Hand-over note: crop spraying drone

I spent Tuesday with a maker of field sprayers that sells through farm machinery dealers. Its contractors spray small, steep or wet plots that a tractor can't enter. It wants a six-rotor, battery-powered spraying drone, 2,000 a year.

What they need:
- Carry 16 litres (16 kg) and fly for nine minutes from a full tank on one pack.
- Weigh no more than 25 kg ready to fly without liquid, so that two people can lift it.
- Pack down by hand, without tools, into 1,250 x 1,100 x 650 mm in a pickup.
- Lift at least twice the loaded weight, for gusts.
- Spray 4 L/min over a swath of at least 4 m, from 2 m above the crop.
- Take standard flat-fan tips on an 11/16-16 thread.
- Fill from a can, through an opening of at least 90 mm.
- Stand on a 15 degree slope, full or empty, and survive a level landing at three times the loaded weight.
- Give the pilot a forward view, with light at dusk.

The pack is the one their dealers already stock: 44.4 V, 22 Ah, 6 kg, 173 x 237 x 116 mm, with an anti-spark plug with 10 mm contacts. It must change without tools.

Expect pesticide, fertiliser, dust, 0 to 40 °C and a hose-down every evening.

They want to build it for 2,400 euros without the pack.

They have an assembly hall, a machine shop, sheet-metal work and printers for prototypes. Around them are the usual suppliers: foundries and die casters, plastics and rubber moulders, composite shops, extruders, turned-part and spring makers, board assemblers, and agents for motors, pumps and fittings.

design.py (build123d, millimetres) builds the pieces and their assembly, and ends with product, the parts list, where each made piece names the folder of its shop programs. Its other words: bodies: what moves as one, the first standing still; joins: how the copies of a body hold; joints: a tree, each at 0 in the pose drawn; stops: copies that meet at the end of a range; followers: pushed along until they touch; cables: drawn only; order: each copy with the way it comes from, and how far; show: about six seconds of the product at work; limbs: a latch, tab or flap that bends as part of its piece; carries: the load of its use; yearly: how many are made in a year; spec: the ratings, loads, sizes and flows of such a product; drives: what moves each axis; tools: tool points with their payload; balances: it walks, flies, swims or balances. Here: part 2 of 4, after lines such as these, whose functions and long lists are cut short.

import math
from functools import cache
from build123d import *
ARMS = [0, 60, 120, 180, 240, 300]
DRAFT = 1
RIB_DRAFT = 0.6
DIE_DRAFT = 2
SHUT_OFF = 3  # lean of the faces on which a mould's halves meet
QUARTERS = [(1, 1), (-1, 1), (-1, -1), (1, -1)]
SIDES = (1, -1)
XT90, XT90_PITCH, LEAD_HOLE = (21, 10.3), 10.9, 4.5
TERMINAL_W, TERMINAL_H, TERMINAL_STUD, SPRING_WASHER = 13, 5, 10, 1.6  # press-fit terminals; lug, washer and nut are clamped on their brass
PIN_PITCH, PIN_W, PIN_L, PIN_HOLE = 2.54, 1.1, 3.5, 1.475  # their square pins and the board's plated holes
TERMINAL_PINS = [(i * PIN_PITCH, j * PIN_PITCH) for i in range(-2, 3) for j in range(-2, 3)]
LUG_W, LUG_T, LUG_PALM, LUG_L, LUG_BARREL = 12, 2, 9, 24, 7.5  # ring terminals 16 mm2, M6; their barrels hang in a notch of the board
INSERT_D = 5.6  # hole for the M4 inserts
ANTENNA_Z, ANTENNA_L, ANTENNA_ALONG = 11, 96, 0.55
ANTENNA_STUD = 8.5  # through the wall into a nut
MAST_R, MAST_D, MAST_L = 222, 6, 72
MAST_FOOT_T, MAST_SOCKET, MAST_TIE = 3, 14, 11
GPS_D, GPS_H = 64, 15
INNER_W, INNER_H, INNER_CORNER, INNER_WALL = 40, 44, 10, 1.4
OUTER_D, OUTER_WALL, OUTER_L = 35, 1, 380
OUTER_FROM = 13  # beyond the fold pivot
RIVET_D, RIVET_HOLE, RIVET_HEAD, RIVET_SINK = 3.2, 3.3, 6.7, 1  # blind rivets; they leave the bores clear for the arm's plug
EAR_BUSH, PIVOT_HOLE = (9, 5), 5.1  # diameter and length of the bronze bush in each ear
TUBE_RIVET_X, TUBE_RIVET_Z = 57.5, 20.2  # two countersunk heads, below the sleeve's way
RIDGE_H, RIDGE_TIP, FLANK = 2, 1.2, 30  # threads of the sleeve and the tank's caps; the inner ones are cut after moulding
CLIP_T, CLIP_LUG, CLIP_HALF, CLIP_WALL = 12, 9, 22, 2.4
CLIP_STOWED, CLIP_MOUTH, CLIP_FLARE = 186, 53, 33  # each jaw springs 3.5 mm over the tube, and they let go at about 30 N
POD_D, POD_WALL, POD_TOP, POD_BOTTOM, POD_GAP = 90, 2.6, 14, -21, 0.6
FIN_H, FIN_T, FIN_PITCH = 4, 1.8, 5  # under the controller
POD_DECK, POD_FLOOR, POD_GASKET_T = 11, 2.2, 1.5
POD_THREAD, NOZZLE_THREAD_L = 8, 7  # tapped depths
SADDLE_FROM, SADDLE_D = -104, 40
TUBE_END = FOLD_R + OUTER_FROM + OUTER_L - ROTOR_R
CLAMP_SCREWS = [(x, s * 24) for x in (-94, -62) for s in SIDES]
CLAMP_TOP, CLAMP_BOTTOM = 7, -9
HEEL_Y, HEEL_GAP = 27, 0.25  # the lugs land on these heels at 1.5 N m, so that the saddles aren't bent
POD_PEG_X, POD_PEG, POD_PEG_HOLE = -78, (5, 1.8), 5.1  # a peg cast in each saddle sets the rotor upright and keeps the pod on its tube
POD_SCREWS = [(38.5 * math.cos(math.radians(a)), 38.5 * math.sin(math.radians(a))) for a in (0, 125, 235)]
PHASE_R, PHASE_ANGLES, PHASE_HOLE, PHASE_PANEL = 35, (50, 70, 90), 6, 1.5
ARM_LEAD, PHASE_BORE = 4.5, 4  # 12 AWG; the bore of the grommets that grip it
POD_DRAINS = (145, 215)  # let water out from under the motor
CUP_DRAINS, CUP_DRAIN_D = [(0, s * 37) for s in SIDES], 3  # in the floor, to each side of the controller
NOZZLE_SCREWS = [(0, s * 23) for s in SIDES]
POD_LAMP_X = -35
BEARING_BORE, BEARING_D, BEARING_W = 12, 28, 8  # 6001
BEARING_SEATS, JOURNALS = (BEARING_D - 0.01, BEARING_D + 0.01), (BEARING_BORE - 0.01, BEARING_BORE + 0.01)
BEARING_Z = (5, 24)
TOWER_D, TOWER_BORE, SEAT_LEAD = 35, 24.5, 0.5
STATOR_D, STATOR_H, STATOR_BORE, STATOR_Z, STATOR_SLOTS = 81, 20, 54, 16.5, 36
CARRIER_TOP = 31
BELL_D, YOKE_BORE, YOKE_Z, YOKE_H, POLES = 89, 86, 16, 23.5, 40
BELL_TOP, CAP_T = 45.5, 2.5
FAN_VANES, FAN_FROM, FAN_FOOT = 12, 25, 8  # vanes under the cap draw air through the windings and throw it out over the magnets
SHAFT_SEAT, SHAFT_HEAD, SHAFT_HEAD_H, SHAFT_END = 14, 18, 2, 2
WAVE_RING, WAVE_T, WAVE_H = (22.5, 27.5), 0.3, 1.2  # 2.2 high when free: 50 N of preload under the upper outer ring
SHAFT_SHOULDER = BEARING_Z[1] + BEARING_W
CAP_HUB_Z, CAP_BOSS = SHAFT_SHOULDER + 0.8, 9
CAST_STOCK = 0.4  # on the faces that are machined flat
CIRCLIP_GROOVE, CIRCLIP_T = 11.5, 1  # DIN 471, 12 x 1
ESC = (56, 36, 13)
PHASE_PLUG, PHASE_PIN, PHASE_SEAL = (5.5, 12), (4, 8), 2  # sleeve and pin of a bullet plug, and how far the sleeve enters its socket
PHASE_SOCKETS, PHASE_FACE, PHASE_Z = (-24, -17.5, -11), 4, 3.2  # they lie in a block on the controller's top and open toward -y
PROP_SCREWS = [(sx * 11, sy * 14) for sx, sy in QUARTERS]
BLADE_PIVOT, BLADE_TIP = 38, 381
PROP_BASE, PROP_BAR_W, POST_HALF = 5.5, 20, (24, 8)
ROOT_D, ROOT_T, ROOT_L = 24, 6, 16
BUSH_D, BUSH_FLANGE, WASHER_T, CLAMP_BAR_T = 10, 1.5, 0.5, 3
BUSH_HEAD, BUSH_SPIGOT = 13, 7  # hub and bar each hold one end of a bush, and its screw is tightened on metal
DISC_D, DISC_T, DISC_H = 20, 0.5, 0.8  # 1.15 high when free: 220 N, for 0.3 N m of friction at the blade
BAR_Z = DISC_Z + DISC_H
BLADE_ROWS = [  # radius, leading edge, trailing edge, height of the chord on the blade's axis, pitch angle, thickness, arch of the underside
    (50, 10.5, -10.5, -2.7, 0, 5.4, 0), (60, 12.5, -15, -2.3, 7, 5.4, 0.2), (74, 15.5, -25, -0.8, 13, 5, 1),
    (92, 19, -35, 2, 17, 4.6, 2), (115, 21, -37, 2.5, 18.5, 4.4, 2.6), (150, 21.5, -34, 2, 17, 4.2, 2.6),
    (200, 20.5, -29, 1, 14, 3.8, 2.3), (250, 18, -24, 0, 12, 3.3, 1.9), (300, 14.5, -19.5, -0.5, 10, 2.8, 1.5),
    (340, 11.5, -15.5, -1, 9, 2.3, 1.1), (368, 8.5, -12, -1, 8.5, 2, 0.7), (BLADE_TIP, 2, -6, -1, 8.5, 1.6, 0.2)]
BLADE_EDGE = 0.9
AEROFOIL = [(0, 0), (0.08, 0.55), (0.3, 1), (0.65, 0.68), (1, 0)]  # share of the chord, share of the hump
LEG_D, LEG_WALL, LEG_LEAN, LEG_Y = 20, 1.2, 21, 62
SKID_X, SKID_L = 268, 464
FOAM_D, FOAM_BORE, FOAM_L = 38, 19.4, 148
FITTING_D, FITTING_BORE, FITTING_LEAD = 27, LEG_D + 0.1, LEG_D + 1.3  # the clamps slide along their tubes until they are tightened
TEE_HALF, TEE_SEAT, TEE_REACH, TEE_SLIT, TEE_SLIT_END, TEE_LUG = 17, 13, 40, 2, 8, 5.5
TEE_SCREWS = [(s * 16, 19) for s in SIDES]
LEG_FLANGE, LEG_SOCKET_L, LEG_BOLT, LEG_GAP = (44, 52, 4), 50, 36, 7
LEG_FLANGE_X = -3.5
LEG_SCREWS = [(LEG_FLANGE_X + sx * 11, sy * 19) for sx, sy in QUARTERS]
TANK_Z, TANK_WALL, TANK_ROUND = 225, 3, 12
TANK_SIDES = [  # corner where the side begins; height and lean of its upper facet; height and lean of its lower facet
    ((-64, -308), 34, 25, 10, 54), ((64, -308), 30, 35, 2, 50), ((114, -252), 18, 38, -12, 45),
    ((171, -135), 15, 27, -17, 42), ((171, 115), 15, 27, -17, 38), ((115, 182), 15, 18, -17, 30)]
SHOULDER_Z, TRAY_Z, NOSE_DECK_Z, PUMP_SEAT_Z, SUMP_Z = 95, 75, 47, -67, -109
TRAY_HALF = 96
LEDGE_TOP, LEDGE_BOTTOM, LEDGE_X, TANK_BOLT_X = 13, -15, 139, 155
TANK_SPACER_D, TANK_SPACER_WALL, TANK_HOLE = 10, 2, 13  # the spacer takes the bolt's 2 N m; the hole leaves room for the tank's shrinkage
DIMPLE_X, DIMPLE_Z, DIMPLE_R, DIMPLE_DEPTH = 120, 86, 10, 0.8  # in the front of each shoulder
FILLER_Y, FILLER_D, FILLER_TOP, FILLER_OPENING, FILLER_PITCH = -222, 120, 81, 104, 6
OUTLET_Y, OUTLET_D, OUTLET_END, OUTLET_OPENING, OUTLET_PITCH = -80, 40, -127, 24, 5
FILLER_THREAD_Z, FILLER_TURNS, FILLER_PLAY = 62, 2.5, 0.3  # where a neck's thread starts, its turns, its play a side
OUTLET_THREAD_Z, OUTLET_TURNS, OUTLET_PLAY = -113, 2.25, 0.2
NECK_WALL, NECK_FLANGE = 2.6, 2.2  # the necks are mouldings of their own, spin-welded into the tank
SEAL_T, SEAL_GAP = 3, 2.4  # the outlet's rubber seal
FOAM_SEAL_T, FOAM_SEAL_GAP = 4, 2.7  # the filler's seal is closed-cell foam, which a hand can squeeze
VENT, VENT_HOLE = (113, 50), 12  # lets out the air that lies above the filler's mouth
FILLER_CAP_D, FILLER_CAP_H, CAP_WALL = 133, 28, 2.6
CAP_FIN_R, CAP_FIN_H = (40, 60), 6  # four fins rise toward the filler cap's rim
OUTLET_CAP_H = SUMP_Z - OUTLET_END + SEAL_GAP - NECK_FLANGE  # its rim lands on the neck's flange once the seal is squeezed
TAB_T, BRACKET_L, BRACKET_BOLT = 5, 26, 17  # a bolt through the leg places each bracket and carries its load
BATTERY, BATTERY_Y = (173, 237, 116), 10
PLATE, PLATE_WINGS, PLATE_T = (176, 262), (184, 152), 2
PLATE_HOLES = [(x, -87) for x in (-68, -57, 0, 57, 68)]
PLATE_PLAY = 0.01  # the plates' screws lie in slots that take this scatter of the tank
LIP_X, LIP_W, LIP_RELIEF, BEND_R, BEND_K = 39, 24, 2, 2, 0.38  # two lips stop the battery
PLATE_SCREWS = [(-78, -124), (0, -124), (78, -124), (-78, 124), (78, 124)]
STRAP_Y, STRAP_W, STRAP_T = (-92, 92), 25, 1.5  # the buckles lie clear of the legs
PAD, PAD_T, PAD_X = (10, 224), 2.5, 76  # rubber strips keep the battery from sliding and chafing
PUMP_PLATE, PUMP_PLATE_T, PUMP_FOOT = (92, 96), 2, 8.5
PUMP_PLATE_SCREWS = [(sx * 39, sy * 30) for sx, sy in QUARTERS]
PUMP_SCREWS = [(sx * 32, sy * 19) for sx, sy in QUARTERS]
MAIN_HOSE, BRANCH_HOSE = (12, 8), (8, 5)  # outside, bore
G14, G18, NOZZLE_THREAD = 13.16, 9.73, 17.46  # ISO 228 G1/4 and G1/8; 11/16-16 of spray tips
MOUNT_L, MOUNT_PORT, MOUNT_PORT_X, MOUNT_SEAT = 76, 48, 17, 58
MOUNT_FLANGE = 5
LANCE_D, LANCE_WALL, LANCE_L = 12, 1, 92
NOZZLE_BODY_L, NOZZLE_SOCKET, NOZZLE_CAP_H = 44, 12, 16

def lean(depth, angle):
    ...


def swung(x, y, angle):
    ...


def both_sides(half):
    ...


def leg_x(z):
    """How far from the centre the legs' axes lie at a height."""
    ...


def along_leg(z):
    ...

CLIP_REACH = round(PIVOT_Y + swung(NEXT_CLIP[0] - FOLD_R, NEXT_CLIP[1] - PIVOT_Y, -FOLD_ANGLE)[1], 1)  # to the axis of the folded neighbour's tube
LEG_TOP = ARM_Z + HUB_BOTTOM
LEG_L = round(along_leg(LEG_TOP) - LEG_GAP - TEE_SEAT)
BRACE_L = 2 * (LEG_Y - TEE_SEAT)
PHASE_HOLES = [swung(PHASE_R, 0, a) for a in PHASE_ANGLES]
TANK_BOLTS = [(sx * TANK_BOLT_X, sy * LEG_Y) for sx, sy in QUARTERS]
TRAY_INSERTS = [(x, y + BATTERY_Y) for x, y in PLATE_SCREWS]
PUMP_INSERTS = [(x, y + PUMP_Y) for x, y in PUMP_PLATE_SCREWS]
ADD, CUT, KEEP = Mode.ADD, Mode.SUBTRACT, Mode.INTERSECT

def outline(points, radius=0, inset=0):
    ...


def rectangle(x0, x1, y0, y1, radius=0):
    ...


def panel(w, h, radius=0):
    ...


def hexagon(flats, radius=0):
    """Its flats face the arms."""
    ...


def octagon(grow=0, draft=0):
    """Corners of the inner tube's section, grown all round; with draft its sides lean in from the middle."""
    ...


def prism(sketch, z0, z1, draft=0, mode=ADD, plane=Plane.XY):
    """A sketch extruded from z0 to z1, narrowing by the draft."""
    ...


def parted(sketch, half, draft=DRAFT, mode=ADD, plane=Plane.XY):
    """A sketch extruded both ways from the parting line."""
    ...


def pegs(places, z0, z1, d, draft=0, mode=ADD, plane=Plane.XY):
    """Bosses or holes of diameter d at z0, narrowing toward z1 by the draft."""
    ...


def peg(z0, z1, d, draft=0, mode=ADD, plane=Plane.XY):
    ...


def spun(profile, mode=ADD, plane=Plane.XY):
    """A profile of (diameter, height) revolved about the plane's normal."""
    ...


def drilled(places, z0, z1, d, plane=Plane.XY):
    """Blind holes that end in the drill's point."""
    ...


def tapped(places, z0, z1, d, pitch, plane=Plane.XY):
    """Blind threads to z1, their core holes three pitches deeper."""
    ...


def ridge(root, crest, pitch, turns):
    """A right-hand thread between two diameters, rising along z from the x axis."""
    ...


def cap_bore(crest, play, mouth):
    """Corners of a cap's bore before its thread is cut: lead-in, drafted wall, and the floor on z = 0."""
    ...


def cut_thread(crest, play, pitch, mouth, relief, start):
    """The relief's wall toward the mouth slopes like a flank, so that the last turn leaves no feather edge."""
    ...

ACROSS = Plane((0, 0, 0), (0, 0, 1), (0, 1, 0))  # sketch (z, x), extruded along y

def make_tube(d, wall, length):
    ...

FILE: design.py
@cache
def make_stowage_clip():
    """x runs from its pivot to the jaws, whose flared tips lead the tube in."""
    r, out = OUTER_D / 2, OUTER_D / 2 + CLIP_WALL
    on = lambda radius, angle: (CLIP_REACH + swung(radius, 0, angle)[0], swung(radius, 0, angle)[1])
    mirrored = lambda half: outline([*half, *((x, -z) for x, z in reversed(half))])
    lip = on(r, CLIP_MOUTH)
    flare = lambda x: (lip[0] + x, lip[1] + x * lean(1, CLIP_FLARE))
    tip = flare(12)
    with BuildPart() as clip:
        parted(mirrored([(8, CLIP_LUG), (0, CLIP_LUG), (0, CLIP_HALF), (16, CLIP_HALF), (44, 12), on(out - 0.5, 137)]), CLIP_T / 2, RIB_DRAFT, plane=Plane.XZ)
        parted(mirrored([on(out - 0.2, CLIP_MOUTH + 5), (tip[0] - 1.3, tip[1] + 1.7), (tip[0], tip[1] - 0.5)]), CLIP_T / 2, RIB_DRAFT, plane=Plane.XZ)
        for s in SIDES:
            pegs([(CLIP_REACH, 0)], 0, s * CLIP_T / 2, 2 * out, RIB_DRAFT, plane=Plane.XZ)
        for s in SIDES:
            pegs([(CLIP_REACH, 0)], s * CLIP_T / 2, 0, OUTER_D + 2 * lean(CLIP_T / 2, RIB_DRAFT), RIB_DRAFT, CUT, Plane.XZ)
            prism(mirrored([flare(-6), flare(15)]), s * CLIP_T / 2, 0, RIB_DRAFT, CUT, Plane.XZ)
        for s in SIDES:
            peg(s * CLIP_LUG, s * CLIP_HALF, CLIP_T - 0.2)
            for half in ([(10.6, 11.7), (5.4, 11.7), (5.4, 19.4), (15.5, 19.4), (29, 14.6)],
                         [(31.4, 13.7), (43.8, 9.6), (CLIP_REACH - 16.6, 11.2), (CLIP_REACH - 20, 4.5)]):
                prism(outline([*half, *((x, -z) for x, z in reversed(half))], 0.8), s * CLIP_T / 2, s * 1.5, 2, CUT, Plane.XZ)
        peg(-30, 30, 4.2, mode=CUT)
    return clip.part


OUTER_HOLES = [(TUBE_RIVET_X - OUTER_FROM, RIVET_HOLE), (OUTER_L + POD_PEG_X - TUBE_END, POD_PEG_HOLE)]


def make_outer_tube():
    with BuildPart() as tube:
        peg(0, OUTER_L, OUTER_D, plane=Plane.YZ)
        peg(0, OUTER_L, OUTER_D - 2 * OUTER_WALL, mode=CUT, plane=Plane.YZ)
        for x, d in OUTER_HOLES:
            pegs([(x, 0)], -30, 30, d, mode=CUT)
    return tube.part


# Motor pods

def pod_shell(side, height, floor, lug):
    """What both pod halves have: a cup, half of the tube clamp, and the way for the leads between them."""
    gap = side * POD_GAP
    with BuildPart() as shell:
        peg(SADDLE_FROM, -POD_D / 2 + 6, SADDLE_D, plane=Plane.YZ)
        prism(rectangle(SADDLE_FROM + 0.1, 0, -30, 30), gap, side * 30, DIE_DRAFT, KEEP)
        if side > 0:  # room for the bell
            peg(30, height, POD_D + 1.6, DIE_DRAFT, CUT)
        peg(gap, height, POD_D, DIE_DRAFT)
        prism(rectangle(POD_D / 2 - 2, POD_D / 2 + 0.1, -7, 7), gap, side * 3.4, DRAFT)  # land for the gate
        for x, y in CLAMP_SCREWS:
            prism(rectangle(x - 5.5, x + 5.5, y * 0.5, y + math.copysign(5.5, y), 4), gap, lug, DIE_DRAFT)
        peg(gap, floor, POD_D - 2 * POD_WALL, DIE_DRAFT, CUT)
        peg(SADDLE_FROM - 1, TUBE_END, OUTER_D, mode=CUT, plane=Plane.YZ)
        pegs([(POD_PEG_X, 0)], side * (OUTER_D / 2 + 0.1), side * (OUTER_D / 2 - POD_PEG[1]), POD_PEG[0], DIE_DRAFT)
        prism(rectangle(TUBE_END - 1, -POD_D / 2 + 8, -13, 13), gap, side * 8.5, 3, CUT)
    return shell.part


def pod_bosses(d):
    """Round the pod screws, each tied to the wall."""
    with BuildSketch() as bosses:
        for x, y in POD_SCREWS:
            with Locations(Pos(x, y) * Rot(0, 0, math.degrees(math.atan2(y, x))) * Pos(5, 0)):
                SlotCenterToCenter(10, d)
        Circle(POD_D / 2 - 1.2, mode=KEEP)
    return bosses.sketch


@cache
def make_pod_top(cast=False):
    low, high = BEARING_Z
    stock, under = 1.2 * cast, POD_DECK - POD_FLOOR
    with BuildPart() as pod:
        add(pod_shell(1, POD_TOP, under, CLAMP_TOP))
        peg(POD_TOP, POD_DECK, POD_D - 2 * POD_WALL - 2, 5, CUT)
        prism(pod_bosses(9), under, POD_GAP, DIE_DRAFT)
        pegs(POD_SCREWS, POD_DECK, POD_DECK + 2.5, 7, 10)
        peg(POD_DECK, STATOR_Z, STATOR_BORE + 3.4, DIE_DRAFT)
        peg(STATOR_Z, CARRIER_TOP, STATOR_BORE + 1.6 * cast, DRAFT * cast)
        peg(CARRIER_TOP, POD_DECK, STATOR_BORE - 4, DIE_DRAFT, CUT)
        for angle in ARMS:
            prism(Rot(0, 0, angle) * rectangle(TOWER_D / 2 - 2, STATOR_BORE / 2 - 1.5, -1.4, 1.4), POD_DECK, CARRIER_TOP - 4, 1.5)
        peg(POD_DECK, high + BEARING_W, TOWER_D, 1.5)
        peg(under, low, TOWER_D, DIE_DRAFT)
        peg(low, low + BEARING_W - stock / 3, BEARING_SEATS[0] - stock * 0.6, DIE_DRAFT * cast, CUT)
        peg(high + BEARING_W, high - WAVE_H + stock / 3, BEARING_SEATS[1] - stock * 0.6, DIE_DRAFT * cast, CUT)
        peg(high + 1, low, TOWER_BORE + 0.6, DIE_DRAFT, CUT)
        with BuildSketch(mode=Mode.PRIVATE) as pocket:  # thins the deck for the grommets
            SlotArc(CenterArc((0, 0), PHASE_R, PHASE_ANGLES[0], PHASE_ANGLES[-1] - PHASE_ANGLES[0], mode=Mode.PRIVATE), PHASE_HOLE + 4.6)
        prism(pocket.sketch, under, POD_DECK - PHASE_PANEL, mode=CUT)
        pegs(PHASE_HOLES, POD_DECK - PHASE_PANEL, POD_DECK, PHASE_HOLE, -4, CUT)
        for angle in POD_DRAINS:
            prism(Rot(0, 0, angle) * rectangle(POD_D / 2 - 8, POD_D / 2 + 1, -2, 2), POD_TOP, POD_DECK, 3, CUT)
        pegs(CLAMP_SCREWS, CLAMP_TOP, 0, 4.9, DIE_DRAFT, CUT)
        if not cast:
            tapped(POD_SCREWS, POD_GAP, POD_THREAD, 3, 0.5)
            for mouth, inward in ((low, 1), (high + BEARING_W, -1)):
                peg(mouth, mouth + inward * SEAT_LEAD, BEARING_D + 2 * SEAT_LEAD, 45, CUT)
            spun([(STATOR_BORE, CARRIER_TOP - SEAT_LEAD), (STATOR_BORE, CARRIER_TOP), (STATOR_BORE - 2 * SEAT_LEAD, CARRIER_TOP)], CUT)
    return pod.part


def pod_fins():
    """They leave room for the nozzle mount, the drains, the lamp and the screws."""
    with BuildSketch() as fins:
        for x in ((k - 7.5) * FIN_PITCH for k in range(16)):
            with Locations((x, 0)):
                Rectangle(FIN_T, 2 * round(math.sqrt((POD_D / 2 - 2.5) ** 2 - x**2)))
        for x0, x1, half in ((-15, 15, 17), (-10, 10, 30.5), (-FIN_PITCH, FIN_PITCH, POD_D), (-POD_D, POD_LAMP_X + 5, 8.5)):
            add(rectangle(x0, x1, -half, half), mode=CUT)
        for x, y in POD_SCREWS:
            add(rectangle(*(FIN_PITCH * round((x + s * 4.5) / FIN_PITCH) for s in SIDES), y - 5, y + 5), mode=CUT)
    return Sketch([face for face in fins.faces() if face.area > 4 * FIN_T])


@cache
def make_pod_base(cast=False):
    floor = POD_BOTTOM + POD_FLOOR
    with BuildPart() as pod:
        add(pod_shell(-1, POD_BOTTOM, floor, CLAMP_BOTTOM))
        prism(rectangle(-64, -POD_D / 2 + 4, -8, 8, 2), -OUTER_D / 2 - 0.3, POD_BOTTOM, 3)  # pad for the lamp
        prism(pod_bosses(10), floor, -POD_GAP, DIE_DRAFT)
        pegs(NOZZLE_SCREWS, floor, floor + 8.5, 8, DIE_DRAFT)
        prism(rectangle(TUBE_END - 1, -POD_D / 2 + 8, -8, 8), -POD_GAP, -OUTER_D / 2 + 0.3, 3, CUT)
        pegs(POD_SCREWS, POD_BOTTOM, -8, 7, DIE_DRAFT, CUT)
        pegs(POD_SCREWS, -8, 0, 3.9, DIE_DRAFT, CUT)
        pegs([(POD_LAMP_X, 0)], POD_BOTTOM, floor, 6.3, 3, CUT)
        pegs(CUP_DRAINS, floor, POD_BOTTOM, CUP_DRAIN_D, -6, CUT)
        prism(pod_fins(), POD_BOTTOM, POD_BOTTOM - FIN_H, DIE_DRAFT)
        for x, y in CLAMP_SCREWS:
            prism(rectangle(x - 2.5, x + 2.5, math.copysign(HEEL_Y, y), math.copysign(HEEL_Y + 2, y)), -POD_GAP, POD_GAP - HEEL_GAP, 5)
        if not cast:
            pegs(CLAMP_SCREWS, 0, CLAMP_BOTTOM, 4, mode=CUT)
            tapped(NOZZLE_SCREWS, POD_BOTTOM, POD_BOTTOM + NOZZLE_THREAD_L, 3, 0.5)
    return pod.part


def make_pod_gasket():
    """Round the cup and past the tube's end; it stops short of the clamp's lugs."""
    with BuildPart() as gasket:
        with BuildSketch():
            Circle(POD_D / 2 - 0.1)
            add(rectangle(TUBE_END - 6, 0, -OUTER_D / 2 - 3, OUTER_D / 2 + 3))
            Circle(POD_D / 2 - 3.3, mode=CUT)
            with Locations(*POD_SCREWS):
                Circle(5)
                Circle(1.7, mode=CUT)
            add(rectangle(-POD_D, 0, 0.2 - OUTER_D / 2, OUTER_D / 2 - 0.2), mode=CUT)
        extrude(amount=POD_GASKET_T)
    return gasket.part


@cache
def make_rotor_cap(cast=False):
    """Its top face lies on z = 0. The vanes' feet carry the magnet ring, and the air leaves between them."""
    rim, hub, stock = YOKE_Z + YOKE_H - BELL_TOP, CAP_HUB_Z - BELL_TOP, CAST_STOCK * cast
    spigot = YOKE_BORE - 0.04 + 2 * stock
    with BuildPart() as cap:
        spun([(YOKE_BORE - 4.6, -CAP_T), (BELL_D, -CAP_T), (BELL_D - 0.3, rim - stock), (spigot + stock / 2, rim - stock), (spigot, rim - 2.5),
              (YOKE_BORE - 4, rim - 2.5)])
        with BuildSketch(mode=Mode.PRIVATE) as windows:
            with PolarLocations(BELL_D / 2 - 2, FAN_VANES, 180 / FAN_VANES):
                Rectangle(12, math.pi * YOKE_BORE / FAN_VANES - FAN_FOOT + 0.5)
        prism(windows.sketch, rim - 3, -CAP_T, DIE_DRAFT, CUT)
        spun([(0, stock), (BELL_D - 4 - 3 * stock, stock), (BELL_D - 0.1, -1.5), (BELL_D, -CAP_T), (SHAFT_SEAT + 9, -CAP_T),
              (SHAFT_SEAT + 8.2, hub - stock), (0, hub - stock)])
        for k in range(FAN_VANES):
            prism(Rot(0, 0, 360 / FAN_VANES * k) * rectangle(FAN_FROM, YOKE_BORE / 2 - 1, -1, 1), -CAP_T, rim + 0.6, DIE_DRAFT)
        pegs(PROP_SCREWS, -CAP_T, -CAP_BOSS, 8.6, DIE_DRAFT)
        for x, y in PROP_SCREWS:
            prism(Rot(0, 0, math.degrees(math.atan2(y, x))) * rectangle(9, 15, -1.5, 1.5), -CAP_T, -CAP_BOSS, DIE_DRAFT)
        peg(hub - stock, stock, SHAFT_SEAT - 2 * stock, DRAFT * cast, CUT)
        if not cast:
            pegs(PROP_SCREWS, 0, hub, 4, mode=CUT)
    return cap.part


SHAFT_PROFILE = [  # from its lower end; the head is the propeller hub's pilot
    (BEARING_BORE - 1, SHAFT_END), (JOURNALS[0], SHAFT_END + 0.5), (JOURNALS[0], BEARING_Z[0] - CIRCLIP_T - 0.1),
    (CIRCLIP_GROOVE, BEARING_Z[0] - CIRCLIP_T - 0.1), (CIRCLIP_GROOVE, BEARING_Z[0]), (JOURNALS[0], BEARING_Z[0]),
    (JOURNALS[0], BEARING_Z[1] - 1), (JOURNALS[1], BEARING_Z[1]), (JOURNALS[1], SHAFT_SHOULDER), (SHAFT_SEAT - 0.4, SHAFT_SHOULDER), (SHAFT_SEAT + 0.04, CAP_HUB_Z),
    (SHAFT_SEAT + 0.04, BELL_TOP), (SHAFT_HEAD - 0.04, BELL_TOP), (SHAFT_HEAD - 0.04, BELL_TOP + SHAFT_HEAD_H)]


def make_rotor_shaft():
    with BuildPart() as shaft:
        spun([(0, SHAFT_END), *SHAFT_PROFILE, (0, BELL_TOP + SHAFT_HEAD_H)])
    return shaft.part


# Propellers

def prop_plan():
    with BuildSketch() as plan:
        SlotCenterToCenter(2 * BLADE_PIVOT, PROP_BAR_W)
        RectangleRounded(2 * PROP_SCREWS[0][0] + 11, 2 * PROP_SCREWS[0][1] + 11, 5)
    return plan.sketch


@cache
def make_propeller_hub(cast=False):
    """The post between the blades is their stop, and stays clear of the bar."""
    pivots, (x, y), stock = [(s * BLADE_PIVOT, 0) for s in SIDES], POST_HALF, CAST_STOCK * cast
    with BuildPart() as hub:
        prism(prop_plan(), -stock, PROP_BASE, DIE_DRAFT)
        prism(panel(2 * x, 2 * y, 2), PROP_BASE, BAR_Z - 0.3, DIE_DRAFT)
        for s in SIDES:
            prism(rectangle(s * 1.5, s * (x - 3), 3 - y, y - 3, 1.5), BAR_Z, PROP_BASE - 1, 3, CUT)
        pegs(pivots, -stock, BUSH_SEAT - stock, BUSH_HEAD + 1 - 2 * stock, DIE_DRAFT * cast, CUT)
        peg(-stock, PILOT_DEPTH - stock, SHAFT_HEAD - 2 * stock, DIE_DRAFT * cast, CUT)
        pegs(PROP_SCREWS, PROP_BASE, -stock, 4.7, DIE_DRAFT, CUT)
        pegs(pivots, PROP_BASE, 0, BUSH_D - 0.3 * cast, DIE_DRAFT * cast, CUT)
    return hub.part


BUSH_SEAT, PILOT_DEPTH = BUSH_FLANGE + 0.2, SHAFT_HEAD_H + 0.3
BUSH_FOOT, BUSH_SHOULDER = PROP_BASE - BUSH_SEAT, BAR_Z - BUSH_SEAT
BUSH_L = BUSH_SHOULDER + CLAMP_BAR_T - 0.3
BUSH_PROFILE = [(BUSH_HEAD, -BUSH_FLANGE), (BUSH_HEAD, 0), (BUSH_D + 0.03, 0), (BUSH_D + 0.03, BUSH_FOOT - 0.2), (BUSH_D - 0.05, BUSH_FOOT + 0.2),
                (BUSH_D - 0.05, BUSH_SHOULDER - 0.3), (BUSH_D - 0.65, BUSH_SHOULDER), (BUSH_SPIGOT - 0.04, BUSH_SHOULDER),
                (BUSH_SPIGOT - 0.04, BUSH_L - 0.3), (BUSH_SPIGOT - 0.64, BUSH_L)]


def make_blade_bush():
    """The flange's upper face lies on z = 0; the foot is pressed into the propeller hub, and the bar sits on the shoulder."""
    with BuildPart() as bush:
        spun([(5, -BUSH_FLANGE), *BUSH_PROFILE, (5, BUSH_L)])
    return bush.part


def make_clamp_bar():
    with BuildPart() as bar:
        with BuildSketch():
            SlotCenterToCenter(2 * BLADE_PIVOT, PROP_BAR_W - 1)
        extrude(amount=CLAMP_BAR_T)
        pegs([(s * BLADE_PIVOT, 0) for s in SIDES], 0, CLAMP_BAR_T, BUSH_SPIGOT, mode=CUT)
    return bar.part


def blade_station(row, hand):
    """The plane of one section: its x runs along the chord toward the leading edge."""
    radius, _, _, height, pitch, *_ = row
    return Plane((radius - BLADE_PIVOT, 0, height), (0, *swung(hand, 0, hand * pitch)), (hand, 0, 0))


def blade_section(row, hand):
    _, lead, trail, _, pitch, thickness, arch = row
    chord, hump, skew = lead - trail, thickness - BLADE_EDGE + arch, lean(BLADE_EDGE, pitch)
    face = [(lead - chord * f, arch * h) for f, h in AEROFOIL]
    back = [(lead + skew - chord * f, BLADE_EDGE + hump * h) for f, h in AEROFOIL]
    with BuildSketch(blade_station(row, hand)) as section:
        with BuildLine():
            Line(back[-1], face[-1])
            Spline(*face[::-1])
            Line(face[0], back[0])
            Spline(*back)
        make_face()
    return section.sketch.face()


@cache
def make_blade(hand=1):
    """30 inch, cambered: a pair is worked out to lift 64 N at 2500 rpm, and 148 N with 5.9 N m at 3800.
    Blades are weighed and paired to 0.1 g. Hand 1 turns anticlockwise from above."""
    with BuildPart() as blade:
        with BuildSketch(mode=Mode.PRIVATE) as root:
            Circle(ROOT_D / 2)
            Rectangle(ROOT_L, ROOT_D, align=(Align.MIN, Align.CENTER))
        for z in (ROOT_T / 2, -ROOT_T / 2):
            prism(root.sketch, BLADE_ROWS[0][3] + BLADE_EDGE / 2, z, DRAFT)
        loft([blade_section(row, hand) for row in BLADE_ROWS])
        peg(-ROOT_T, ROOT_T, BUSH_D + 0.15, mode=CUT)
    return blade.part


def make_blade_ccw():
    return make_blade(1)


def make_blade_cw():
    with BuildPart() as blade:
        add(mirror(make_blade(1), Plane.XZ, mode=Mode.PRIVATE))
    return blade.part


# Landing gear. Its fittings have z up the leg and x outward.

LEVEL = Plane(Rot(0, LEG_LEAN, 0))  # a level plane, as a leg fitting sees it
CORED_D = LEG_D - 0.4  # the clamps' seats are moulded small and drilled straight


def make_skid():
    return make_tube(LEG_D, LEG_WALL, SKID_L)


def make_brace():
    return make_tube(LEG_D, LEG_WALL, BRACE_L)


BRACKET_Z = TANK_Z + LEDGE_TOP
LEG_HOLE, BRACKET_BOLT_HOLE = along_leg(LEG_TOP) - TEE_SEAT - LEG_BOLT, along_leg(BRACKET_Z) - TEE_SEAT + BRACKET_BOLT

def make_leg():
    with BuildPart() as leg:
        add(make_tube(LEG_D, LEG_WALL, LEG_L))
        pegs([(0, LEG_HOLE)], -15, 15, 4.2, mode=CUT, plane=Plane.YZ)
        pegs([(0, BRACKET_BOLT_HOLE)], -15, 15, 3.2, mode=CUT, plane=Plane.XZ)
    return leg.part


def make_skid_sleeve():
    return make_tube(FOAM_D, (FOAM_D - FOAM_BORE) / 2, FOAM_L)


@cache
def make_tee(moulded=False):
    """One tube runs through along y, the other ends in the branch; two screws draw the slit shut on both."""
    with BuildPart() as tee:
        peg(-TEE_HALF, TEE_HALF, FITTING_D, plane=ACROSS)
        peg(0, TEE_REACH, FITTING_D - 0.6)
        with BuildSketch(mode=Mode.PRIVATE) as lugs:
            with Locations((0, TEE_SCREWS[0][1])):
                SlotCenterToCenter(2 * TEE_SCREWS[0][0], 9)
        parted(lugs.sketch, TEE_LUG, plane=Plane.YZ)
        for s in SIDES:
            peg(s * TEE_HALF, 0, CORED_D, 0.55, CUT, ACROSS)
        peg(TEE_REACH, TEE_SEAT, CORED_D, 0.55, CUT)
        if not moulded:
            peg(-TEE_HALF, TEE_HALF, FITTING_BORE, mode=CUT, plane=ACROSS)
            drilled([(0, 0)], TEE_REACH, TEE_SEAT, FITTING_BORE)
            for plane, mouth in ((ACROSS, TEE_HALF), (ACROSS, -TEE_HALF), (Plane.XY, TEE_REACH)):
                peg(mouth, mouth - math.copysign(1, mouth), FITTING_LEAD, 45, CUT, plane)
        peg(TEE_SEAT, 0, LEG_D - 4, DRAFT, CUT)
        prism(panel(TEE_SLIT + 0.6, 60), TEE_REACH, TEE_SLIT_END, 0.55, CUT)
        pegs(TEE_SCREWS, -8, 8, 3.3, mode=CUT, plane=Plane.YZ)
    return tee.part


@cache
def make_leg_socket(moulded=False):
    w, h, t = LEG_FLANGE
    with BuildPart() as socket:
        prism(Pos(LEG_FLANGE_X, 0) * panel(w - 3, h, 5), 14, -14, DRAFT)
        prism(panel(200, 200), 0, -t, mode=KEEP, plane=LEVEL)
        peg(8, -LEG_SOCKET_L, FITTING_D + 0.8, RIB_DRAFT)
        prism(panel(FITTING_D + 1.4, 9, 1), 8, -LEG_SOCKET_L + 4, RIB_DRAFT)
        with BuildPart():  # gussets
            prism(Pos(-6, 0) * panel(3.4, h - 4), 2, -30, RIB_DRAFT)
            prism(outline(both_sides([(FITTING_D / 2 - 4, -30), (h / 2 - 2, -4), (h / 2 - 2, 3)])), -10, 10, mode=KEEP, plane=Plane.YZ)
        prism(panel(200, 200), 0, 30, mode=CUT, plane=LEVEL)
        if moulded:
            peg(-LEG_SOCKET_L, 8, LEG_D - 0.2, 0.55, CUT)
        else:
            peg(-LEG_SOCKET_L, 8, LEG_D + 0.2, mode=CUT)
            pegs(LEG_SCREWS, 1, -t - 1, 4.3, mode=CUT, plane=LEVEL)
            pegs([(0, -LEG_BOLT)], -20, 20, 4.2, mode=CUT, plane=Plane.YZ)
    return socket.part


BRACKET_HOLE = TANK_BOLT_X - leg_x(BRACKET_Z)
BRACKET_SCREW = (17.8, 11)  # out from the leg's axis, up the leg
CLAMP_END, CLAMP_FOOT, CLAMP_HEAD = BRACKET_SCREW[0] + 6, BRACKET_SCREW[1] - 26, BRACKET_SCREW[1] + 7
SLIT_EDGE = [  # the mould's blade shuts along it, so lugs and ring lean there
    (CLAMP_END, CLAMP_FOOT), (CLAMP_END - lean(CLAMP_HEAD - CLAMP_FOOT, SHUT_OFF), CLAMP_HEAD),
    (FITTING_D / 2 - 0.2, CLAMP_HEAD), (FITTING_D / 2 - 0.2 - lean(BRACKET_L - CLAMP_HEAD, SHUT_OFF), BRACKET_L)]


@cache
def make_tank_bracket(moulded=False):
    with BuildPart() as bracket:
        prism(rectangle(BRACKET_HOLE - 5, -2, -11.5, 11.5, 4), -4, 24, DRAFT)
        prism(panel(200, 200), 0, TAB_T, mode=KEEP, plane=LEVEL)
        with BuildPart():  # two ribs carry the tab and hold its nut
            for s in SIDES:
                prism(rectangle(BRACKET_HOLE - 3, -9, s * 4.2, s * 7.4), 0, BRACKET_L - 1, RIB_DRAFT)
        peg(-8, BRACKET_L, FITTING_D + 0.4, RIB_DRAFT)
        prism(panel(8, FITTING_D + 1, 1), -8, BRACKET_L - 3, RIB_DRAFT)
        prism(rectangle(8, CLAMP_END + 1, -TEE_LUG - 0.25, TEE_LUG + 0.25), CLAMP_FOOT, CLAMP_HEAD, 0.55)
        prism(outline([*SLIT_EDGE, (30, BRACKET_L), (30, CLAMP_FOOT)]), -FITTING_D, FITTING_D, mode=CUT, plane=Plane.XZ)
        prism(panel(200, 200), 0, -30, mode=CUT, plane=LEVEL)
        peg(-8, BRACKET_L, CORED_D if moulded else FITTING_BORE, 0.55 * moulded, CUT)
        prism(rectangle(0, 30, -TEE_SLIT / 2 - 0.35, TEE_SLIT / 2 + 0.35), -12, BRACKET_L, 0.55, CUT)
        if not moulded:
            pegs([(BRACKET_HOLE, 0)], -1, TAB_T, 5.3, mode=CUT, plane=LEVEL)
            pegs([BRACKET_SCREW], -8, 8, 3.3, mode=CUT, plane=Plane.XZ)
            pegs([(0, BRACKET_BOLT)], -20, 20, 3.2, mode=CUT, plane=Plane.XZ)
    return bracket.part


# Tank

def faceted(facets, radius, grow):
    """The convex solid behind some (point, outward normal) facets, its edges rounded, grown all round."""
    with BuildPart() as solid:
        Box(1200, 1200, 600)
        for point, normal in facets:
            normal = Vector(normal).normalized()
            split(bisect_by=Plane(Vector(point) - normal * radius, z_dir=normal), keep=Keep.BOTTOM)
        offset(amount=radius + grow, kind=Kind.ARC)
    return solid.part


def dent(x0, x1, y0, y1, z, way, slope, radius, grow):
    """A recess with its floor at z, open upward (way 1) or downward, its walls sloping by that angle."""
    flare = -way * lean(1, slope)
    walls = [((x0, 0, z), (-1, 0, flare)), ((x1, 0, z), (1, 0, flare)), ((0, y0, z), (0, -1, flare)), ((0, y1, z), (0, 1, flare))]
    return faceted([*walls, ((0, 0, z), (0, 0, -way)), ((0, 0, way * 150), (0, 0, way))], radius, grow)


def tank_facets():
    corners = [row[0] for row in TANK_SIDES] + [(-TANK_SIDES[-1][0][0], TANK_SIDES[-1][0][1])]
    facets = {((0, 0, SHOULDER_Z), (0, 0, 1)), ((0, 0, SUMP_Z), (0, 0, -1))}
    for ((x, y), top, up, bottom, down), (x1, y1) in zip(TANK_SIDES, corners[1:]):
        out = Vector(y1 - y, x - x1).normalized()
        for s in SIDES if out.X else (1,):
            facets |= {((s * x, y, z), (s * out.X, out.Y, rise)) for z, rise in ((top, 0), (top, lean(1, up)), (bottom, -lean(1, down)))}
    return sorted(facets)


@cache
def tank_body(inset):
    """The tank's outside; with an inset, the room inside."""
    with BuildPart() as body:
        add(faceted(tank_facets(), TANK_ROUND, -inset))
        dents = [(-TRAY_HALF, TRAY_HALF, -360, 260, TRAY_Z, 1, 15, 5), (-260, 260, -360, -22, TRAY_Z + 2.5, 1, 25, 8),
                 (-260, 260, -360, -148, NOSE_DECK_Z, 1, 22, 8), (-260, 260, 38, 260, PUMP_SEAT_Z, -1, 40, 10),
                 *((-TRAY_HALF + 5, TRAY_HALF - 5, BATTERY_Y + y - 17, BATTERY_Y + y + 17, TRAY_Z - 3, 1, 35, 4) for y in STRAP_Y)]
        for sx, sy in QUARTERS:
            x0, x1 = sorted((sx * LEDGE_X, sx * 260))
            dents += [(x0, x1, sy * LEG_Y - 20, sy * LEG_Y + 20, LEDGE_TOP, 1, 8, 5), (x0, x1, sy * LEG_Y - 17, sy * LEG_Y + 17, LEDGE_BOTTOM, -1, 14, 6)]
        for size in dents:
            add(dent(*size, inset), mode=CUT)
        (*_, front, floor, _, slope, _), out = dents[1], DIMPLE_R - DIMPLE_DEPTH
        y, z = swung(0, out, 90 - slope)
        with Locations(*((s * DIMPLE_X, front + lean(DIMPLE_Z - floor, slope) + y, DIMPLE_Z + z) for s in SIDES)):
            Sphere(DIMPLE_R + inset, mode=CUT)
        pegs(TANK_BOLTS, LEDGE_BOTTOM - 8, LEDGE_TOP + 8, TANK_HOLE + 2 * inset, mode=CUT)
        for places, z, way in ((TRAY_INSERTS, TRAY_Z, -1), (PUMP_INSERTS, PUMP_SEAT_Z, 1)):  # blind pockets for inserts
            for x, y in places:
                r, depth = INSERT_D / 2 + inset, 9 + inset
                spun([(0, z - way), (2 * r, z - way), (2 * r, z + way * (depth - inset / 2)), *([(2 * r - inset, z + way * depth)] if inset else []),
                      (0, z + way * depth)], CUT, Plane((x, y, 0)))
    return body.part


@cache
def make_tank():
    with BuildPart() as tank:
        add(tank_body(0))
        add(tank_body(TANK_WALL), mode=CUT)
        pegs([(0, FILLER_Y)], NOSE_DECK_Z - TANK_WALL - 1, NOSE_DECK_Z, neck_hole(FILLER_D), mode=CUT)
        pegs([(0, OUTLET_Y)], SUMP_Z + TANK_WALL + 1, SUMP_Z, neck_hole(OUTLET_D), mode=CUT)
        pegs([VENT], SHOULDER_Z - TANK_WALL - 1, SHOULDER_Z, VENT_HOLE, mode=CUT)
    return tank.part


def make_tank_spacer():
    return make_tube(TANK_SPACER_D, TANK_SPACER_WALL, LEDGE_TOP - LEDGE_BOTTOM)


def neck_hole(d):
    return d - 2 * RIDGE_H + 0.2


def make_neck(d, opening, height, pitch, start, turns):
    """Its flange stands on z = 0; the lip at its top carries the seal."""
    root = d - 2 * RIDGE_H
    bore = root - 2 * NECK_WALL
    with BuildPart() as neck:
        spun([(bore, -TANK_WALL), (root - 1, -TANK_WALL), (root, 0.5 - TANK_WALL), (root, 0), (root + 9, 0), (root + 9, NECK_FLANGE - 0.06),
              (root, NECK_FLANGE), (root, height - 1), (root - 2, height), (opening, height), (opening + 0.2, height - NECK_WALL), (bore - 2 * lean(height, DRAFT), height - NECK_WALL)])
        add(Pos(0, 0, start) * ridge(root, d, pitch, turns))
    return neck.part


@cache
def make_filler_neck():
    return make_neck(FILLER_D, FILLER_OPENING, FILLER_TOP - NOSE_DECK_Z, FILLER_PITCH, FILLER_THREAD_Z - NOSE_DECK_Z, FILLER_TURNS)


@cache
def make_outlet_neck():
    """It goes in upside down."""
    return make_neck(OUTLET_D, OUTLET_OPENING, SUMP_Z - OUTLET_END, OUTLET_PITCH, SUMP_Z - OUTLET_THREAD_Z, OUTLET_TURNS)


FILLER_THREAD = (FILLER_D, FILLER_PLAY, FILLER_PITCH, CAP_WALL - FILLER_CAP_H, (-6, -1), FILLER_THREAD_Z - FILLER_TOP - FOAM_SEAL_GAP)
OUTLET_THREAD = (OUTLET_D, OUTLET_PLAY, OUTLET_PITCH, OUTLET_CAP_H, (1, 5), OUTLET_THREAD_Z - OUTLET_END + SEAL_GAP)


@cache
def make_filler_cap(moulded=False):
    """Its inner face lies on z = 0."""
    d, low = FILLER_CAP_D, CAP_WALL - FILLER_CAP_H
    with BuildPart() as cap:
        spun([*reversed(cap_bore(FILLER_D, FILLER_PLAY, low)), (d, low), (d, low + 2.6), (d - 7, low + 3.2), (d - 7.6, 0), (d - 11, CAP_WALL), (0, CAP_WALL)])
        for angle in range(10, 360, 20):  # grip ribs
            prism(Rot(0, 0, angle) * rectangle(FILLER_D / 2 + 1, d / 2 - 0.6, -1.7, 1.7), low + 2, -0.5, 1.5)
        for angle in (0, 90, 180, 235, 305):
            prism(Rot(0, 0, angle) * rectangle(12, d / 2 - 7, -1.2, 1.2), CAP_WALL, CAP_WALL + 1.8, 8)
        with BuildPart():  # fins
            for angle in range(0, 360, 90):
                prism(Rot(0, 0, angle) * rectangle(*CAP_FIN_R, -1.4, 1.4), CAP_WALL, CAP_WALL + CAP_FIN_H, 3)
            spun([(0, CAP_WALL), (2 * CAP_FIN_R[0] - 2, CAP_WALL), (2 * CAP_FIN_R[1] - 10, CAP_WALL + CAP_FIN_H), (0, CAP_WALL + CAP_FIN_H)], CUT)
        peg(CAP_WALL, CAP_WALL + 1.8, 28, 8)
        peg(CAP_WALL + 1.8, 0, 8.02, RIB_DRAFT, CUT)
        if not moulded:
            cut_thread(*FILLER_THREAD)
    return cap.part


def make_seal(d, bore, thickness):
    return make_tube(d, (d - bore) / 2, thickness)


def make_filler_seal():
    return make_seal(FILLER_D - 2, FILLER_OPENING, FOAM_SEAL_T)


def make_outlet_seal():
    return make_seal(OUTLET_D - 3, OUTLET_OPENING, SEAL_T)


OUTLET_PORT = 10  # from the outlet cap's inner face to the elbow's seat


@cache
def make_outlet_cap(moulded=False):
    """Its inner face lies on z = 0, its mouth is up."""
    with BuildPart() as cap:
        peg(OUTLET_CAP_H, -CAP_WALL, OUTLET_D + 6, 1.5)
        pegs([swung(OUTLET_D / 2 + 2, 0, 30 * k) for k in range(12)], OUTLET_CAP_H, -1, 4.6, 2)
        peg(-CAP_WALL, -OUTLET_PORT, 20, 2)
        spun([(0, OUTLET_CAP_H), *cap_bore(OUTLET_D, OUTLET_PLAY, OUTLET_CAP_H)], CUT)
        peg(-OUTLET_PORT, 0, G14 - 2 if moulded else G14, DRAFT * moulded, CUT)
        if not moulded:
            cut_thread(*OUTLET_THREAD)
    return cap.part


def plate_slots():
    """Centre, length and angle of the battery plate's herringbone."""
    return [((s * 36, y), 52, s * 35) for s in SIDES for y in range(-92, 93, 23)] + [((s * 85, y), 30, 90) for s in SIDES for y in (-52, 0, 52)]


def screw_slots(places):
    for x, y in places:
        with Locations((x, y)):
            SlotCenterToCenter(2 * PLATE_PLAY * math.hypot(x, y), 4.5, rotation=math.degrees(math.atan2(y, x)), mode=CUT)


LIP_ROOT = BEND_R - BATTERY[1] / 2 - 0.2  # where the lips' bend begins
LIP_BEND = math.pi / 2 * (BEND_R + BEND_K * PLATE_T)


def make_battery_plate(flat=False):
    front = -PLATE[1] / 2
    with BuildPart() as plate:
        with BuildSketch():
            RectangleRounded(*PLATE, 6)
            RectangleRounded(*PLATE_WINGS, 3)
            for centre, length, angle in plate_slots():
                with Locations(centre):
                    SlotOverall(length, 6, rotation=angle, mode=CUT)
            with Locations(*PLATE_HOLES):
                Circle(1.5, mode=CUT)
            screw_slots(PLATE_SCREWS)
            for x in (s * LIP_X for s in SIDES):
                add(rectangle(x - LIP_W / 2 - LIP_RELIEF, x + LIP_W / 2 + LIP_RELIEF, front, LIP_ROOT + 1), mode=CUT)
                add(rectangle(x - LIP_W / 2, x + LIP_W / 2, front if flat else LIP_ROOT, LIP_ROOT + 1))
        extrude(amount=PLATE_T)
        for s in () if flat else SIDES:
            with BuildSketch(Plane.YZ.offset(s * LIP_X)):
                with Locations((LIP_ROOT, PLATE_T + BEND_R)):
                    Circle(BEND_R + PLATE_T)
                    Circle(BEND_R, mode=CUT)
                    Rectangle(10, 10, align=Align.MAX, mode=KEEP)
                with Locations((LIP_ROOT - BEND_R, PLATE_T + BEND_R)):
                    Rectangle(PLATE_T, LIP_ROOT - front - LIP_BEND, align=(Align.MAX, Align.MIN))
            extrude(amount=LIP_W / 2, both=True)
    return plate.part


def make_battery_pad():
    with BuildPart() as pad:
        with BuildSketch():
            RectangleRounded(*PAD, 3)
        extrude(amount=PAD_T)
    return pad.part


def make_pump_plate(blank=False):
    with BuildPart() as plate:
        with BuildSketch():
            RectangleRounded(*PUMP_PLATE, 6)
            SlotOverall(72, 40, rotation=90, mode=CUT)
            screw_slots(PUMP_PLATE_SCREWS)
        extrude(amount=PUMP_PLATE_T)
        if not blank:
            pegs(PUMP_SCREWS, 0, PUMP_PLATE_T, 4, mode=CUT)  # for the clinch studs
    return plate.part


# Nozzle bars, from the underside of the pod

PORT_PLANE = Plane((0, 0, -MOUNT_PORT), (0, 1, 0), (-1, 0, 0))


@cache
def make_nozzle_mount(moulded=False):
    with BuildPart() as mount:
        prism(outline(both_sides([(5, -29), (13, -8), (13, 8), (5, 29)]), 4), 0, -MOUNT_FLANGE, 2)
        spun([(0, -3), (24, -3), (19.5, -12), (17, -MOUNT_L), (0, -MOUNT_L)], plane=Plane.XY.rotated((0, 0, 180)))
        peg(1, MOUNT_PORT_X, 16.6, DRAFT, plane=PORT_PLANE)
        spun([(0, 0), (17, 0), (13, -10), (11.6, -MOUNT_PORT + 9), (0, -MOUNT_PORT + 9)], CUT)
        peg(-MOUNT_L, -MOUNT_SEAT, LANCE_D + 0.1 + 2 * lean(MOUNT_L - MOUNT_SEAT, 0.55), 0.55, CUT)
        peg(-MOUNT_SEAT, -MOUNT_PORT + 5, LANCE_D - 2, DRAFT, CUT)
        pegs(NOZZLE_SCREWS, 0, -MOUNT_FLANGE, 3.4, mode=CUT)
        peg(MOUNT_PORT_X, 0, 8.4 if moulded else 8.8, DRAFT * moulded, CUT, PORT_PLANE)
        if not moulded:
            peg(MOUNT_PORT_X, MOUNT_PORT_X - 8, G18, mode=CUT, plane=PORT_PLANE)
    return mount.part


def make_nozzle_lance():
    return make_tube(LANCE_D, LANCE_WALL, LANCE_L)


NOZZLE_CORE, NOZZLE_TAPPED = 15.9, 10  # core hole and depth of the cap's thread


def make_nozzle_cap(moulded=False):
    """The seat of the tip lies on z = 0."""
    top = NOZZLE_CAP_H - 2.5
    with BuildPart() as cap:
        peg(top, -2.5, 23.6, 3)
        prism(panel(35, 3.2, 1), top, 1, 2)
        peg(top, 0, NOZZLE_CORE - 0.1, RIB_DRAFT, CUT)
        if not moulded:
            drilled([(0, 0)], top, top - NOZZLE_TAPPED - 2.4, NOZZLE_CORE)
            peg(top, top - NOZZLE_TAPPED, NOZZLE_THREAD, mode=CUT)
        peg(0, -2.5, 12.6, mode=CUT)
    return cap.part


# Bought parts

def make_screw(d, length, kind="cap"):
    head = {"cap": {3: 5.5, 4: 7, 5: 8.5}, "button": {3: 5.7, 4: 7.6, 5: 9.5, 6: 10.5}, "tapping": {2.9: 5.5}}[kind][d]
    high = {"cap": d, "button": 0.55 * d, "tapping": 2.4}[kind]
    crown = {"cap": [(head, 0.9 * high), (0.9 * head, high)], "button": [(head, 0.15 * high), (0.8 * head, 0.65 * high), (0.42 * head, high)],
             "tapping": [(head, 0.58 * high), (0.66 * head, high)]}[kind]
    tip = [(0.2 * d, -length), (d, 0.8 * d - length)] if kind == "tapping" else [(0.77 * d, -length), (d, 0.12 * d - length)]
    with BuildPart() as screw:
        spun([(0, -length), *tip, (d, 0), (head, 0), *crown, (0, high)])
        with BuildSketch(Plane.XY.offset(high)):
            RegularPolygon((0.4 if kind == "cap" else 0.31) * d, 6, major_radius=False)
        extrude(amount=-0.55 * high, mode=CUT)
    return screw.part


def make_lock_nut(d):
    flats, hexed, high = {3: (5.5, 2.4, 4), 4: (7, 3.2, 5), 5: (8, 4.7, 6.2)}[d]
    with BuildPart() as nut:
        with BuildSketch():
            RegularPolygon(flats / 2, 6, major_radius=False)
        extrude(amount=hexed)
        spun([(0, hexed), (0.94 * flats, hexed), (0.8 * flats, high), (0, high)])
        peg(0, high, d, mode=CUT)
    return nut.part


def make_ring(d, bore, z0, z1):
    with BuildPart() as ring:
        peg(z0, z1, d)
        peg(z0, z1, bore, mode=CUT)
    return ring.part


def make_nut_m6(high):
    with BuildPart() as nut:
        prism(hexagon(5), 0, high)
        spun([(6, 0), (10, 0), (12, 0.8), (12, high - 0.8), (10, high), (6, high)], KEEP)
    return nut.part


def make_pump_stud():
    with BuildPart() as stud:
        spun([(0, 0), (4, 0), (4, 17.5), (3.1, 18), (0, 18)])
    return stud.part


def make_grommet(hole, wall, bore):
    """The wall's face lies on z = 0."""
    with BuildPart() as grommet:
        peg(0, 1.5, hole + 3)
        peg(-wall - 1.5, -wall, hole + 2.4)
        fillet(grommet.edges(), 0.6)
        peg(0, -wall, hole)
        peg(1.5, -wall - 1.5, bore, mode=CUT)
    return grommet.part


def make_ear_bush():
    d, length = EAR_BUSH[0] + 0.04, EAR_BUSH[1]
    with BuildPart() as bush:
        spun([(5.6, 0), (d - 0.6, 0), (d, 0.3), (d, length - 0.3), (d - 0.6, length), (5.6, length), (5.03, length - 0.3), (5.03, 0.3)])
    return bush.part


def make_disc_spring():
    """As fitted; its outer edge stands on z = 0."""
    with BuildPart() as disc:
        spun([(DISC_D, 0), (DISC_D, DISC_T), (BUSH_D + 0.2, DISC_H), (BUSH_D + 0.2, DISC_H - DISC_T)])
    return disc.part


def make_wave_washer():
    """As fitted, with three waves."""
    rise = (WAVE_H - WAVE_T) / 2
    rims = [Edge.make_spline([(*swung(d / 2, 0, a), rise + rise * math.cos(math.radians(3 * a))) for a in range(0, 360, 10)], periodic=True)
            for d in WAVE_RING]
    with BuildPart() as washer:
        extrude(Face.make_surface_from_curves(*rims), amount=WAVE_T, dir=(0, 0, 1))
    return washer.part


def make_power_terminal():
    """Its brass block stands on z = 0. The corners of its pins cut into the plating of their holes and weld cold to it."""
    top = TERMINAL_H + TERMINAL_STUD
    with BuildPart() as terminal:
        prism(panel(TERMINAL_W, TERMINAL_W), 0, TERMINAL_H)
        spun([(0, TERMINAL_H), (6, TERMINAL_H), (6, top - 0.7), (4.6, top), (0, top)])
        with BuildSketch(), Locations(*TERMINAL_PINS):
            Rectangle(PIN_W, PIN_W)
        extrude(amount=-PIN_L)
    return terminal.part


def make_terminal_washer():
    """Pressed flat."""
    with BuildPart() as washer:
        add(make_ring(11.8, 6.1, 0, SPRING_WASHER))
        prism(rectangle(0, 7, -0.2, 0.2), 0, SPRING_WASHER, mode=CUT)
    return washer.part


def make_lug():
    """Its palm lies on z = 0; the lead leaves along x."""
    barrel = LUG_L - 11
    with BuildPart() as lug:
        peg(0, LUG_T, LUG_W)
        prism(rectangle(0, LUG_PALM + 0.1, -LUG_W / 2, LUG_W / 2), 0, LUG_T)
        for x, w, h, radius in ((LUG_PALM, LUG_W, LUG_T, 0.4), (barrel, LUG_BARREL, LUG_BARREL, LUG_BARREL / 2 - 0.02)):
            with BuildSketch(Plane.YZ.offset(x)):
                with Locations((0, h / 2)):
                    RectangleRounded(w, h, radius)
        loft()
        for d, mode in ((LUG_BARREL, ADD), (LUG_BARREL - 2, CUT)):
            pegs([(0, LUG_BARREL / 2)], barrel, LUG_L, d, mode=mode, plane=Plane.YZ)
        peg(0, LUG_T, 6.4, mode=CUT)
    return lug.part


def make_ear_clamp(hose, width, band):
    """Pinched shut round a hose of that diameter, along z."""
    r = hose / 2 - 0.3
    with BuildPart() as clamp:
        peg(0, width, 2 * (r + band))
        prism(rectangle(r - 1, r + 3, -2.2, 2.2, 0.8), 0, width)
        prism(rectangle(r + band + 0.2, r + 3 - band, band - 2.2, 2.2 - band), 0, width, mode=CUT)
        peg(0, width, 2 * r, mode=CUT)
    return clamp.part


def make_blind_rivet(grip, sunk=False):
    """As set; its closed end keeps spray out of the tube. The rim of its head lies on z = 0."""
    d, head = RIVET_D, RIVET_HEAD
    crown = [(d, -RIVET_SINK), (head, 0), (head, 0.15), (2, 0.25)] if sunk else [(d, 0), (head, 0), (head, 0.45), (0.64 * head, 1.05), (2, 1.3)]
    with BuildPart() as rivet:
        spun([(0, -grip - 4.4), (2.6, -grip - 4.2), (3.4, -grip - d), (4.6, -grip - 1.3), (4.4, -grip - 0.1), (d, -grip), *crown, (2, -0.5), (0, -0.5)])
    return rivet.part


def make_circlip():
    inner, lug, across = CIRCLIP_GROOVE / 2, 3.3, 3.35
    with BuildPart() as ring:
        with BuildSketch():
            with Locations((0, 0.36)):
                Circle(inner + 1.44)
            with Locations((-across, -0.6 * inner), (across, -0.6 * inner)):
                Rectangle(3.4, inner + lug, align=(Align.CENTER, Align.MAX))
            Circle(inner + lug, mode=KEEP)
            Circle(inner, mode=CUT)
            Rectangle(3.3, inner + 2 * lug, align=(Align.CENTER, Align.MAX), mode=CUT)
            with Locations((-across, -6.55), (across, -6.55)):
                Circle(0.85, mode=CUT)
        extrude(amount=CIRCLIP_T)
    return ring.part


def make_stator():
    with BuildPart() as stator:
        with BuildSketch():
            Circle(STATOR_D / 2)
            with PolarLocations(STATOR_D / 2 - 4.5, STATOR_SLOTS, 5):
                Rectangle(10, 1.4, mode=CUT)
            Circle(STATOR_BORE / 2 + 0.02, mode=CUT)
        extrude(amount=STATOR_H)
        with BuildSketch(Plane.XY.offset(-2.5)):  # the coils
            with PolarLocations(STATOR_D / 2 - 5.5, STATOR_SLOTS):
                Rectangle(8, 3.9)
        extrude(amount=STATOR_H + 5)
    return stator.part


def make_magnet_ring():
    with BuildPart() as ring:
        add(make_ring(BELL_D, YOKE_BORE, 0, YOKE_H))
        with BuildSketch(Plane.XY.offset(STATOR_Z - YOKE_Z)):
            with PolarLocations(YOKE_BORE / 2 - 0.9, POLES):
                Rectangle(2.2, 5.2)
        extrude(amount=STATOR_H)
    return ring.part


def make_module(size, plugs=()):
    """A cased electronic unit standing on z = 0, with the sockets (x, y, w, d) in its top."""
    w, d, h = size
    with BuildPart() as module:
        prism(panel(w, d, 3), 0, h)
        chamfer(module.edges().group_by(Axis.Z)[-1], 0.8)
        for x, y, a, b in plugs:
            prism(Pos(x, y) * panel(a, b), h, h - 4, mode=CUT)
    return module.part


def keyed(size, grow=0):
    """The section of a plug that fits one way only; it is long in y."""
    length, width = (side / 2 for side in size)
    return outline(both_sides([(0.4 * width, -length), (width, 0.6 * width - length), (width, length)]), inset=-grow)


def make_motor_controller():
    sockets, mouths = [(x, ESC[2] + PHASE_Z) for x in PHASE_SOCKETS], Plane.XZ.offset(-PHASE_FACE)
    with BuildPart() as controller:
        add(make_module(ESC))
        prism(rectangle(PHASE_SOCKETS[0] - 4, PHASE_SOCKETS[-1] + 4, PHASE_FACE, PHASE_FACE + 12, 1), ESC[2] - 1, ESC[2] + PHASE_Z + 4)
        pegs(sockets, 0, -PHASE_SEAL, PHASE_PLUG[0], mode=CUT, plane=mouths)
        pegs(sockets, 0, -PHASE_SEAL - PHASE_PIN[1] - 0.5, PHASE_PIN[0], mode=CUT, plane=mouths)
    return controller.part


def make_phase_plug():
    """One on each of the stator's leads, slim enough for the pod's holes; its pin points along z."""
    (sleeve, length), (pin, reach) = PHASE_PLUG, PHASE_PIN
    with BuildPart() as plug:
        spun([(0, -length), (ARM_LEAD + 0.3, -length), (sleeve, 2 - length), (sleeve, 0), (pin + 0.04, 0), (pin + 0.04, reach - 1), (pin - 1.2, reach), (0, reach)])
    return plug.part


def make_pod_lamp():
    with BuildPart() as lamp:
        prism(rectangle(-27, 5, -7, 7, 4), 0, -11, 12)
        peg(0, POD_FLOOR + 1, 5.8)
    return lamp.part


def make_status_lamp():
    with BuildPart() as lamp:
        prism(panel(26, 18, 4), 0, 7, 15)
        peg(0, -6, 5.9)
    return lamp.part


def make_camera():
    with BuildPart() as camera:
        prism(panel(19, 19, 1), 0, -17)
        spun([(0, 0), (13, 0), (13, 3), (10, 3), (9, 2), (0, 2.6)])
    return camera.part


def make_nose_lamp():
    with BuildPart() as lamp:
        spun([(0, -12), (15.6, -12), (15.6, 0), (13, 0), (13, 2.2), (8, 3.4), (0, 3.8)])
    return lamp.part


def make_antenna():
    with BuildPart() as antenna:
        spun([(0, -ANTENNA_STUD), (6, -ANTENNA_STUD), (6, 0), (10, 0), (10, 22), (8.4, 26), (7.6, ANTENNA_L - 2), (5, ANTENNA_L), (0, ANTENNA_L)])
    return antenna.part


def make_gps():
    with BuildPart() as gps:
        spun([(0, 0), (MAST_D + 0.1, 0), (MAST_D + 0.1, -8), (11, -8), (13, 0), (GPS_D - 10, 0), (GPS_D, 4), (GPS_D, 8), (GPS_D - 8, GPS_H - 2.5),
              (GPS_D - 17, GPS_H - 1), (GPS_D - 18, GPS_H - 2), (GPS_D - 20, GPS_H - 2), (GPS_D - 21, GPS_H - 0.6), (0, GPS_H)])
    return gps.part


def make_mast_tie():
    top = INNER_H / 2 + MAST_FOOT_T
    loop = both_sides([*octagon()[:3], (9, top)])
    with BuildPart() as tie:
        prism(outline(loop, inset=-1.2), -2.4, 2.4, plane=Plane.YZ)
        prism(rectangle(INNER_W / 2, INNER_W / 2 + 5, -3, 3), -3.5, 3.5, plane=Plane.YZ)
        prism(outline(loop), -4, 4, mode=CUT, plane=Plane.YZ)
    return tie.part


BESIDE_LEG = (LEG_D + BRANCH_HOSE[0]) / 2


def make_hose_tie():
    """Round a leg and the hose beside it."""
    lie = math.degrees(math.acos((LEG_D - BRANCH_HOSE[0]) / 2 / BESIDE_LEG))
    with BuildPart() as tie:
        prism(rectangle(-LEG_D / 2 - 5, -LEG_D / 2, -3, 3), -3.5, 3.5)
        for grow, half, mode in ((1.2, 2.4, ADD), (0, 4, CUT)):
            (x0, y0), (x1, y1) = swung(LEG_D / 2 + grow, 0, lie), swung(BRANCH_HOSE[0] / 2 + grow, 0, lie)
            x1 += BESIDE_LEG
            with BuildSketch(Plane.XY.offset(-half)):
                with BuildLine():
                    ThreePointArc((x0, y0), (-LEG_D / 2 - grow, 0), (x0, -y0))
                    Line((x0, -y0), (x1, -y1))
                    ThreePointArc((x1, -y1), (BESIDE_LEG + BRANCH_HOSE[0] / 2 + grow, 0), (x1, y1))
                    Line((x1, y1), (x0, y0))
                make_face()
            extrude(amount=2 * half, mode=mode)
    return tie.part


def make_arm_socket():
    """XT90"""
    with BuildPart() as socket:
        prism(keyed(XT90), 0, 15)
        prism(keyed(XT90, -0.8), 15, 7, mode=CUT)
    return socket.part


def make_arm_plug():
    with BuildPart() as plug:
        prism(keyed(XT90, -0.78), 0, 8)
        prism(keyed(XT90), 8, 19)
    return plug.part


MAIN_BODY, MAIN_NOSE, MAIN_PITCH, MAIN_SOCKET_H, MAIN_PLUG_H = (19, 38), (32, 13), 18, 30, 20


def make_main_socket():
    with BuildPart() as socket:
        prism(panel(*MAIN_BODY, 6), 0, MAIN_SOCKET_H)
        prism(keyed(MAIN_NOSE), 0, 12, mode=CUT)
    return socket.part
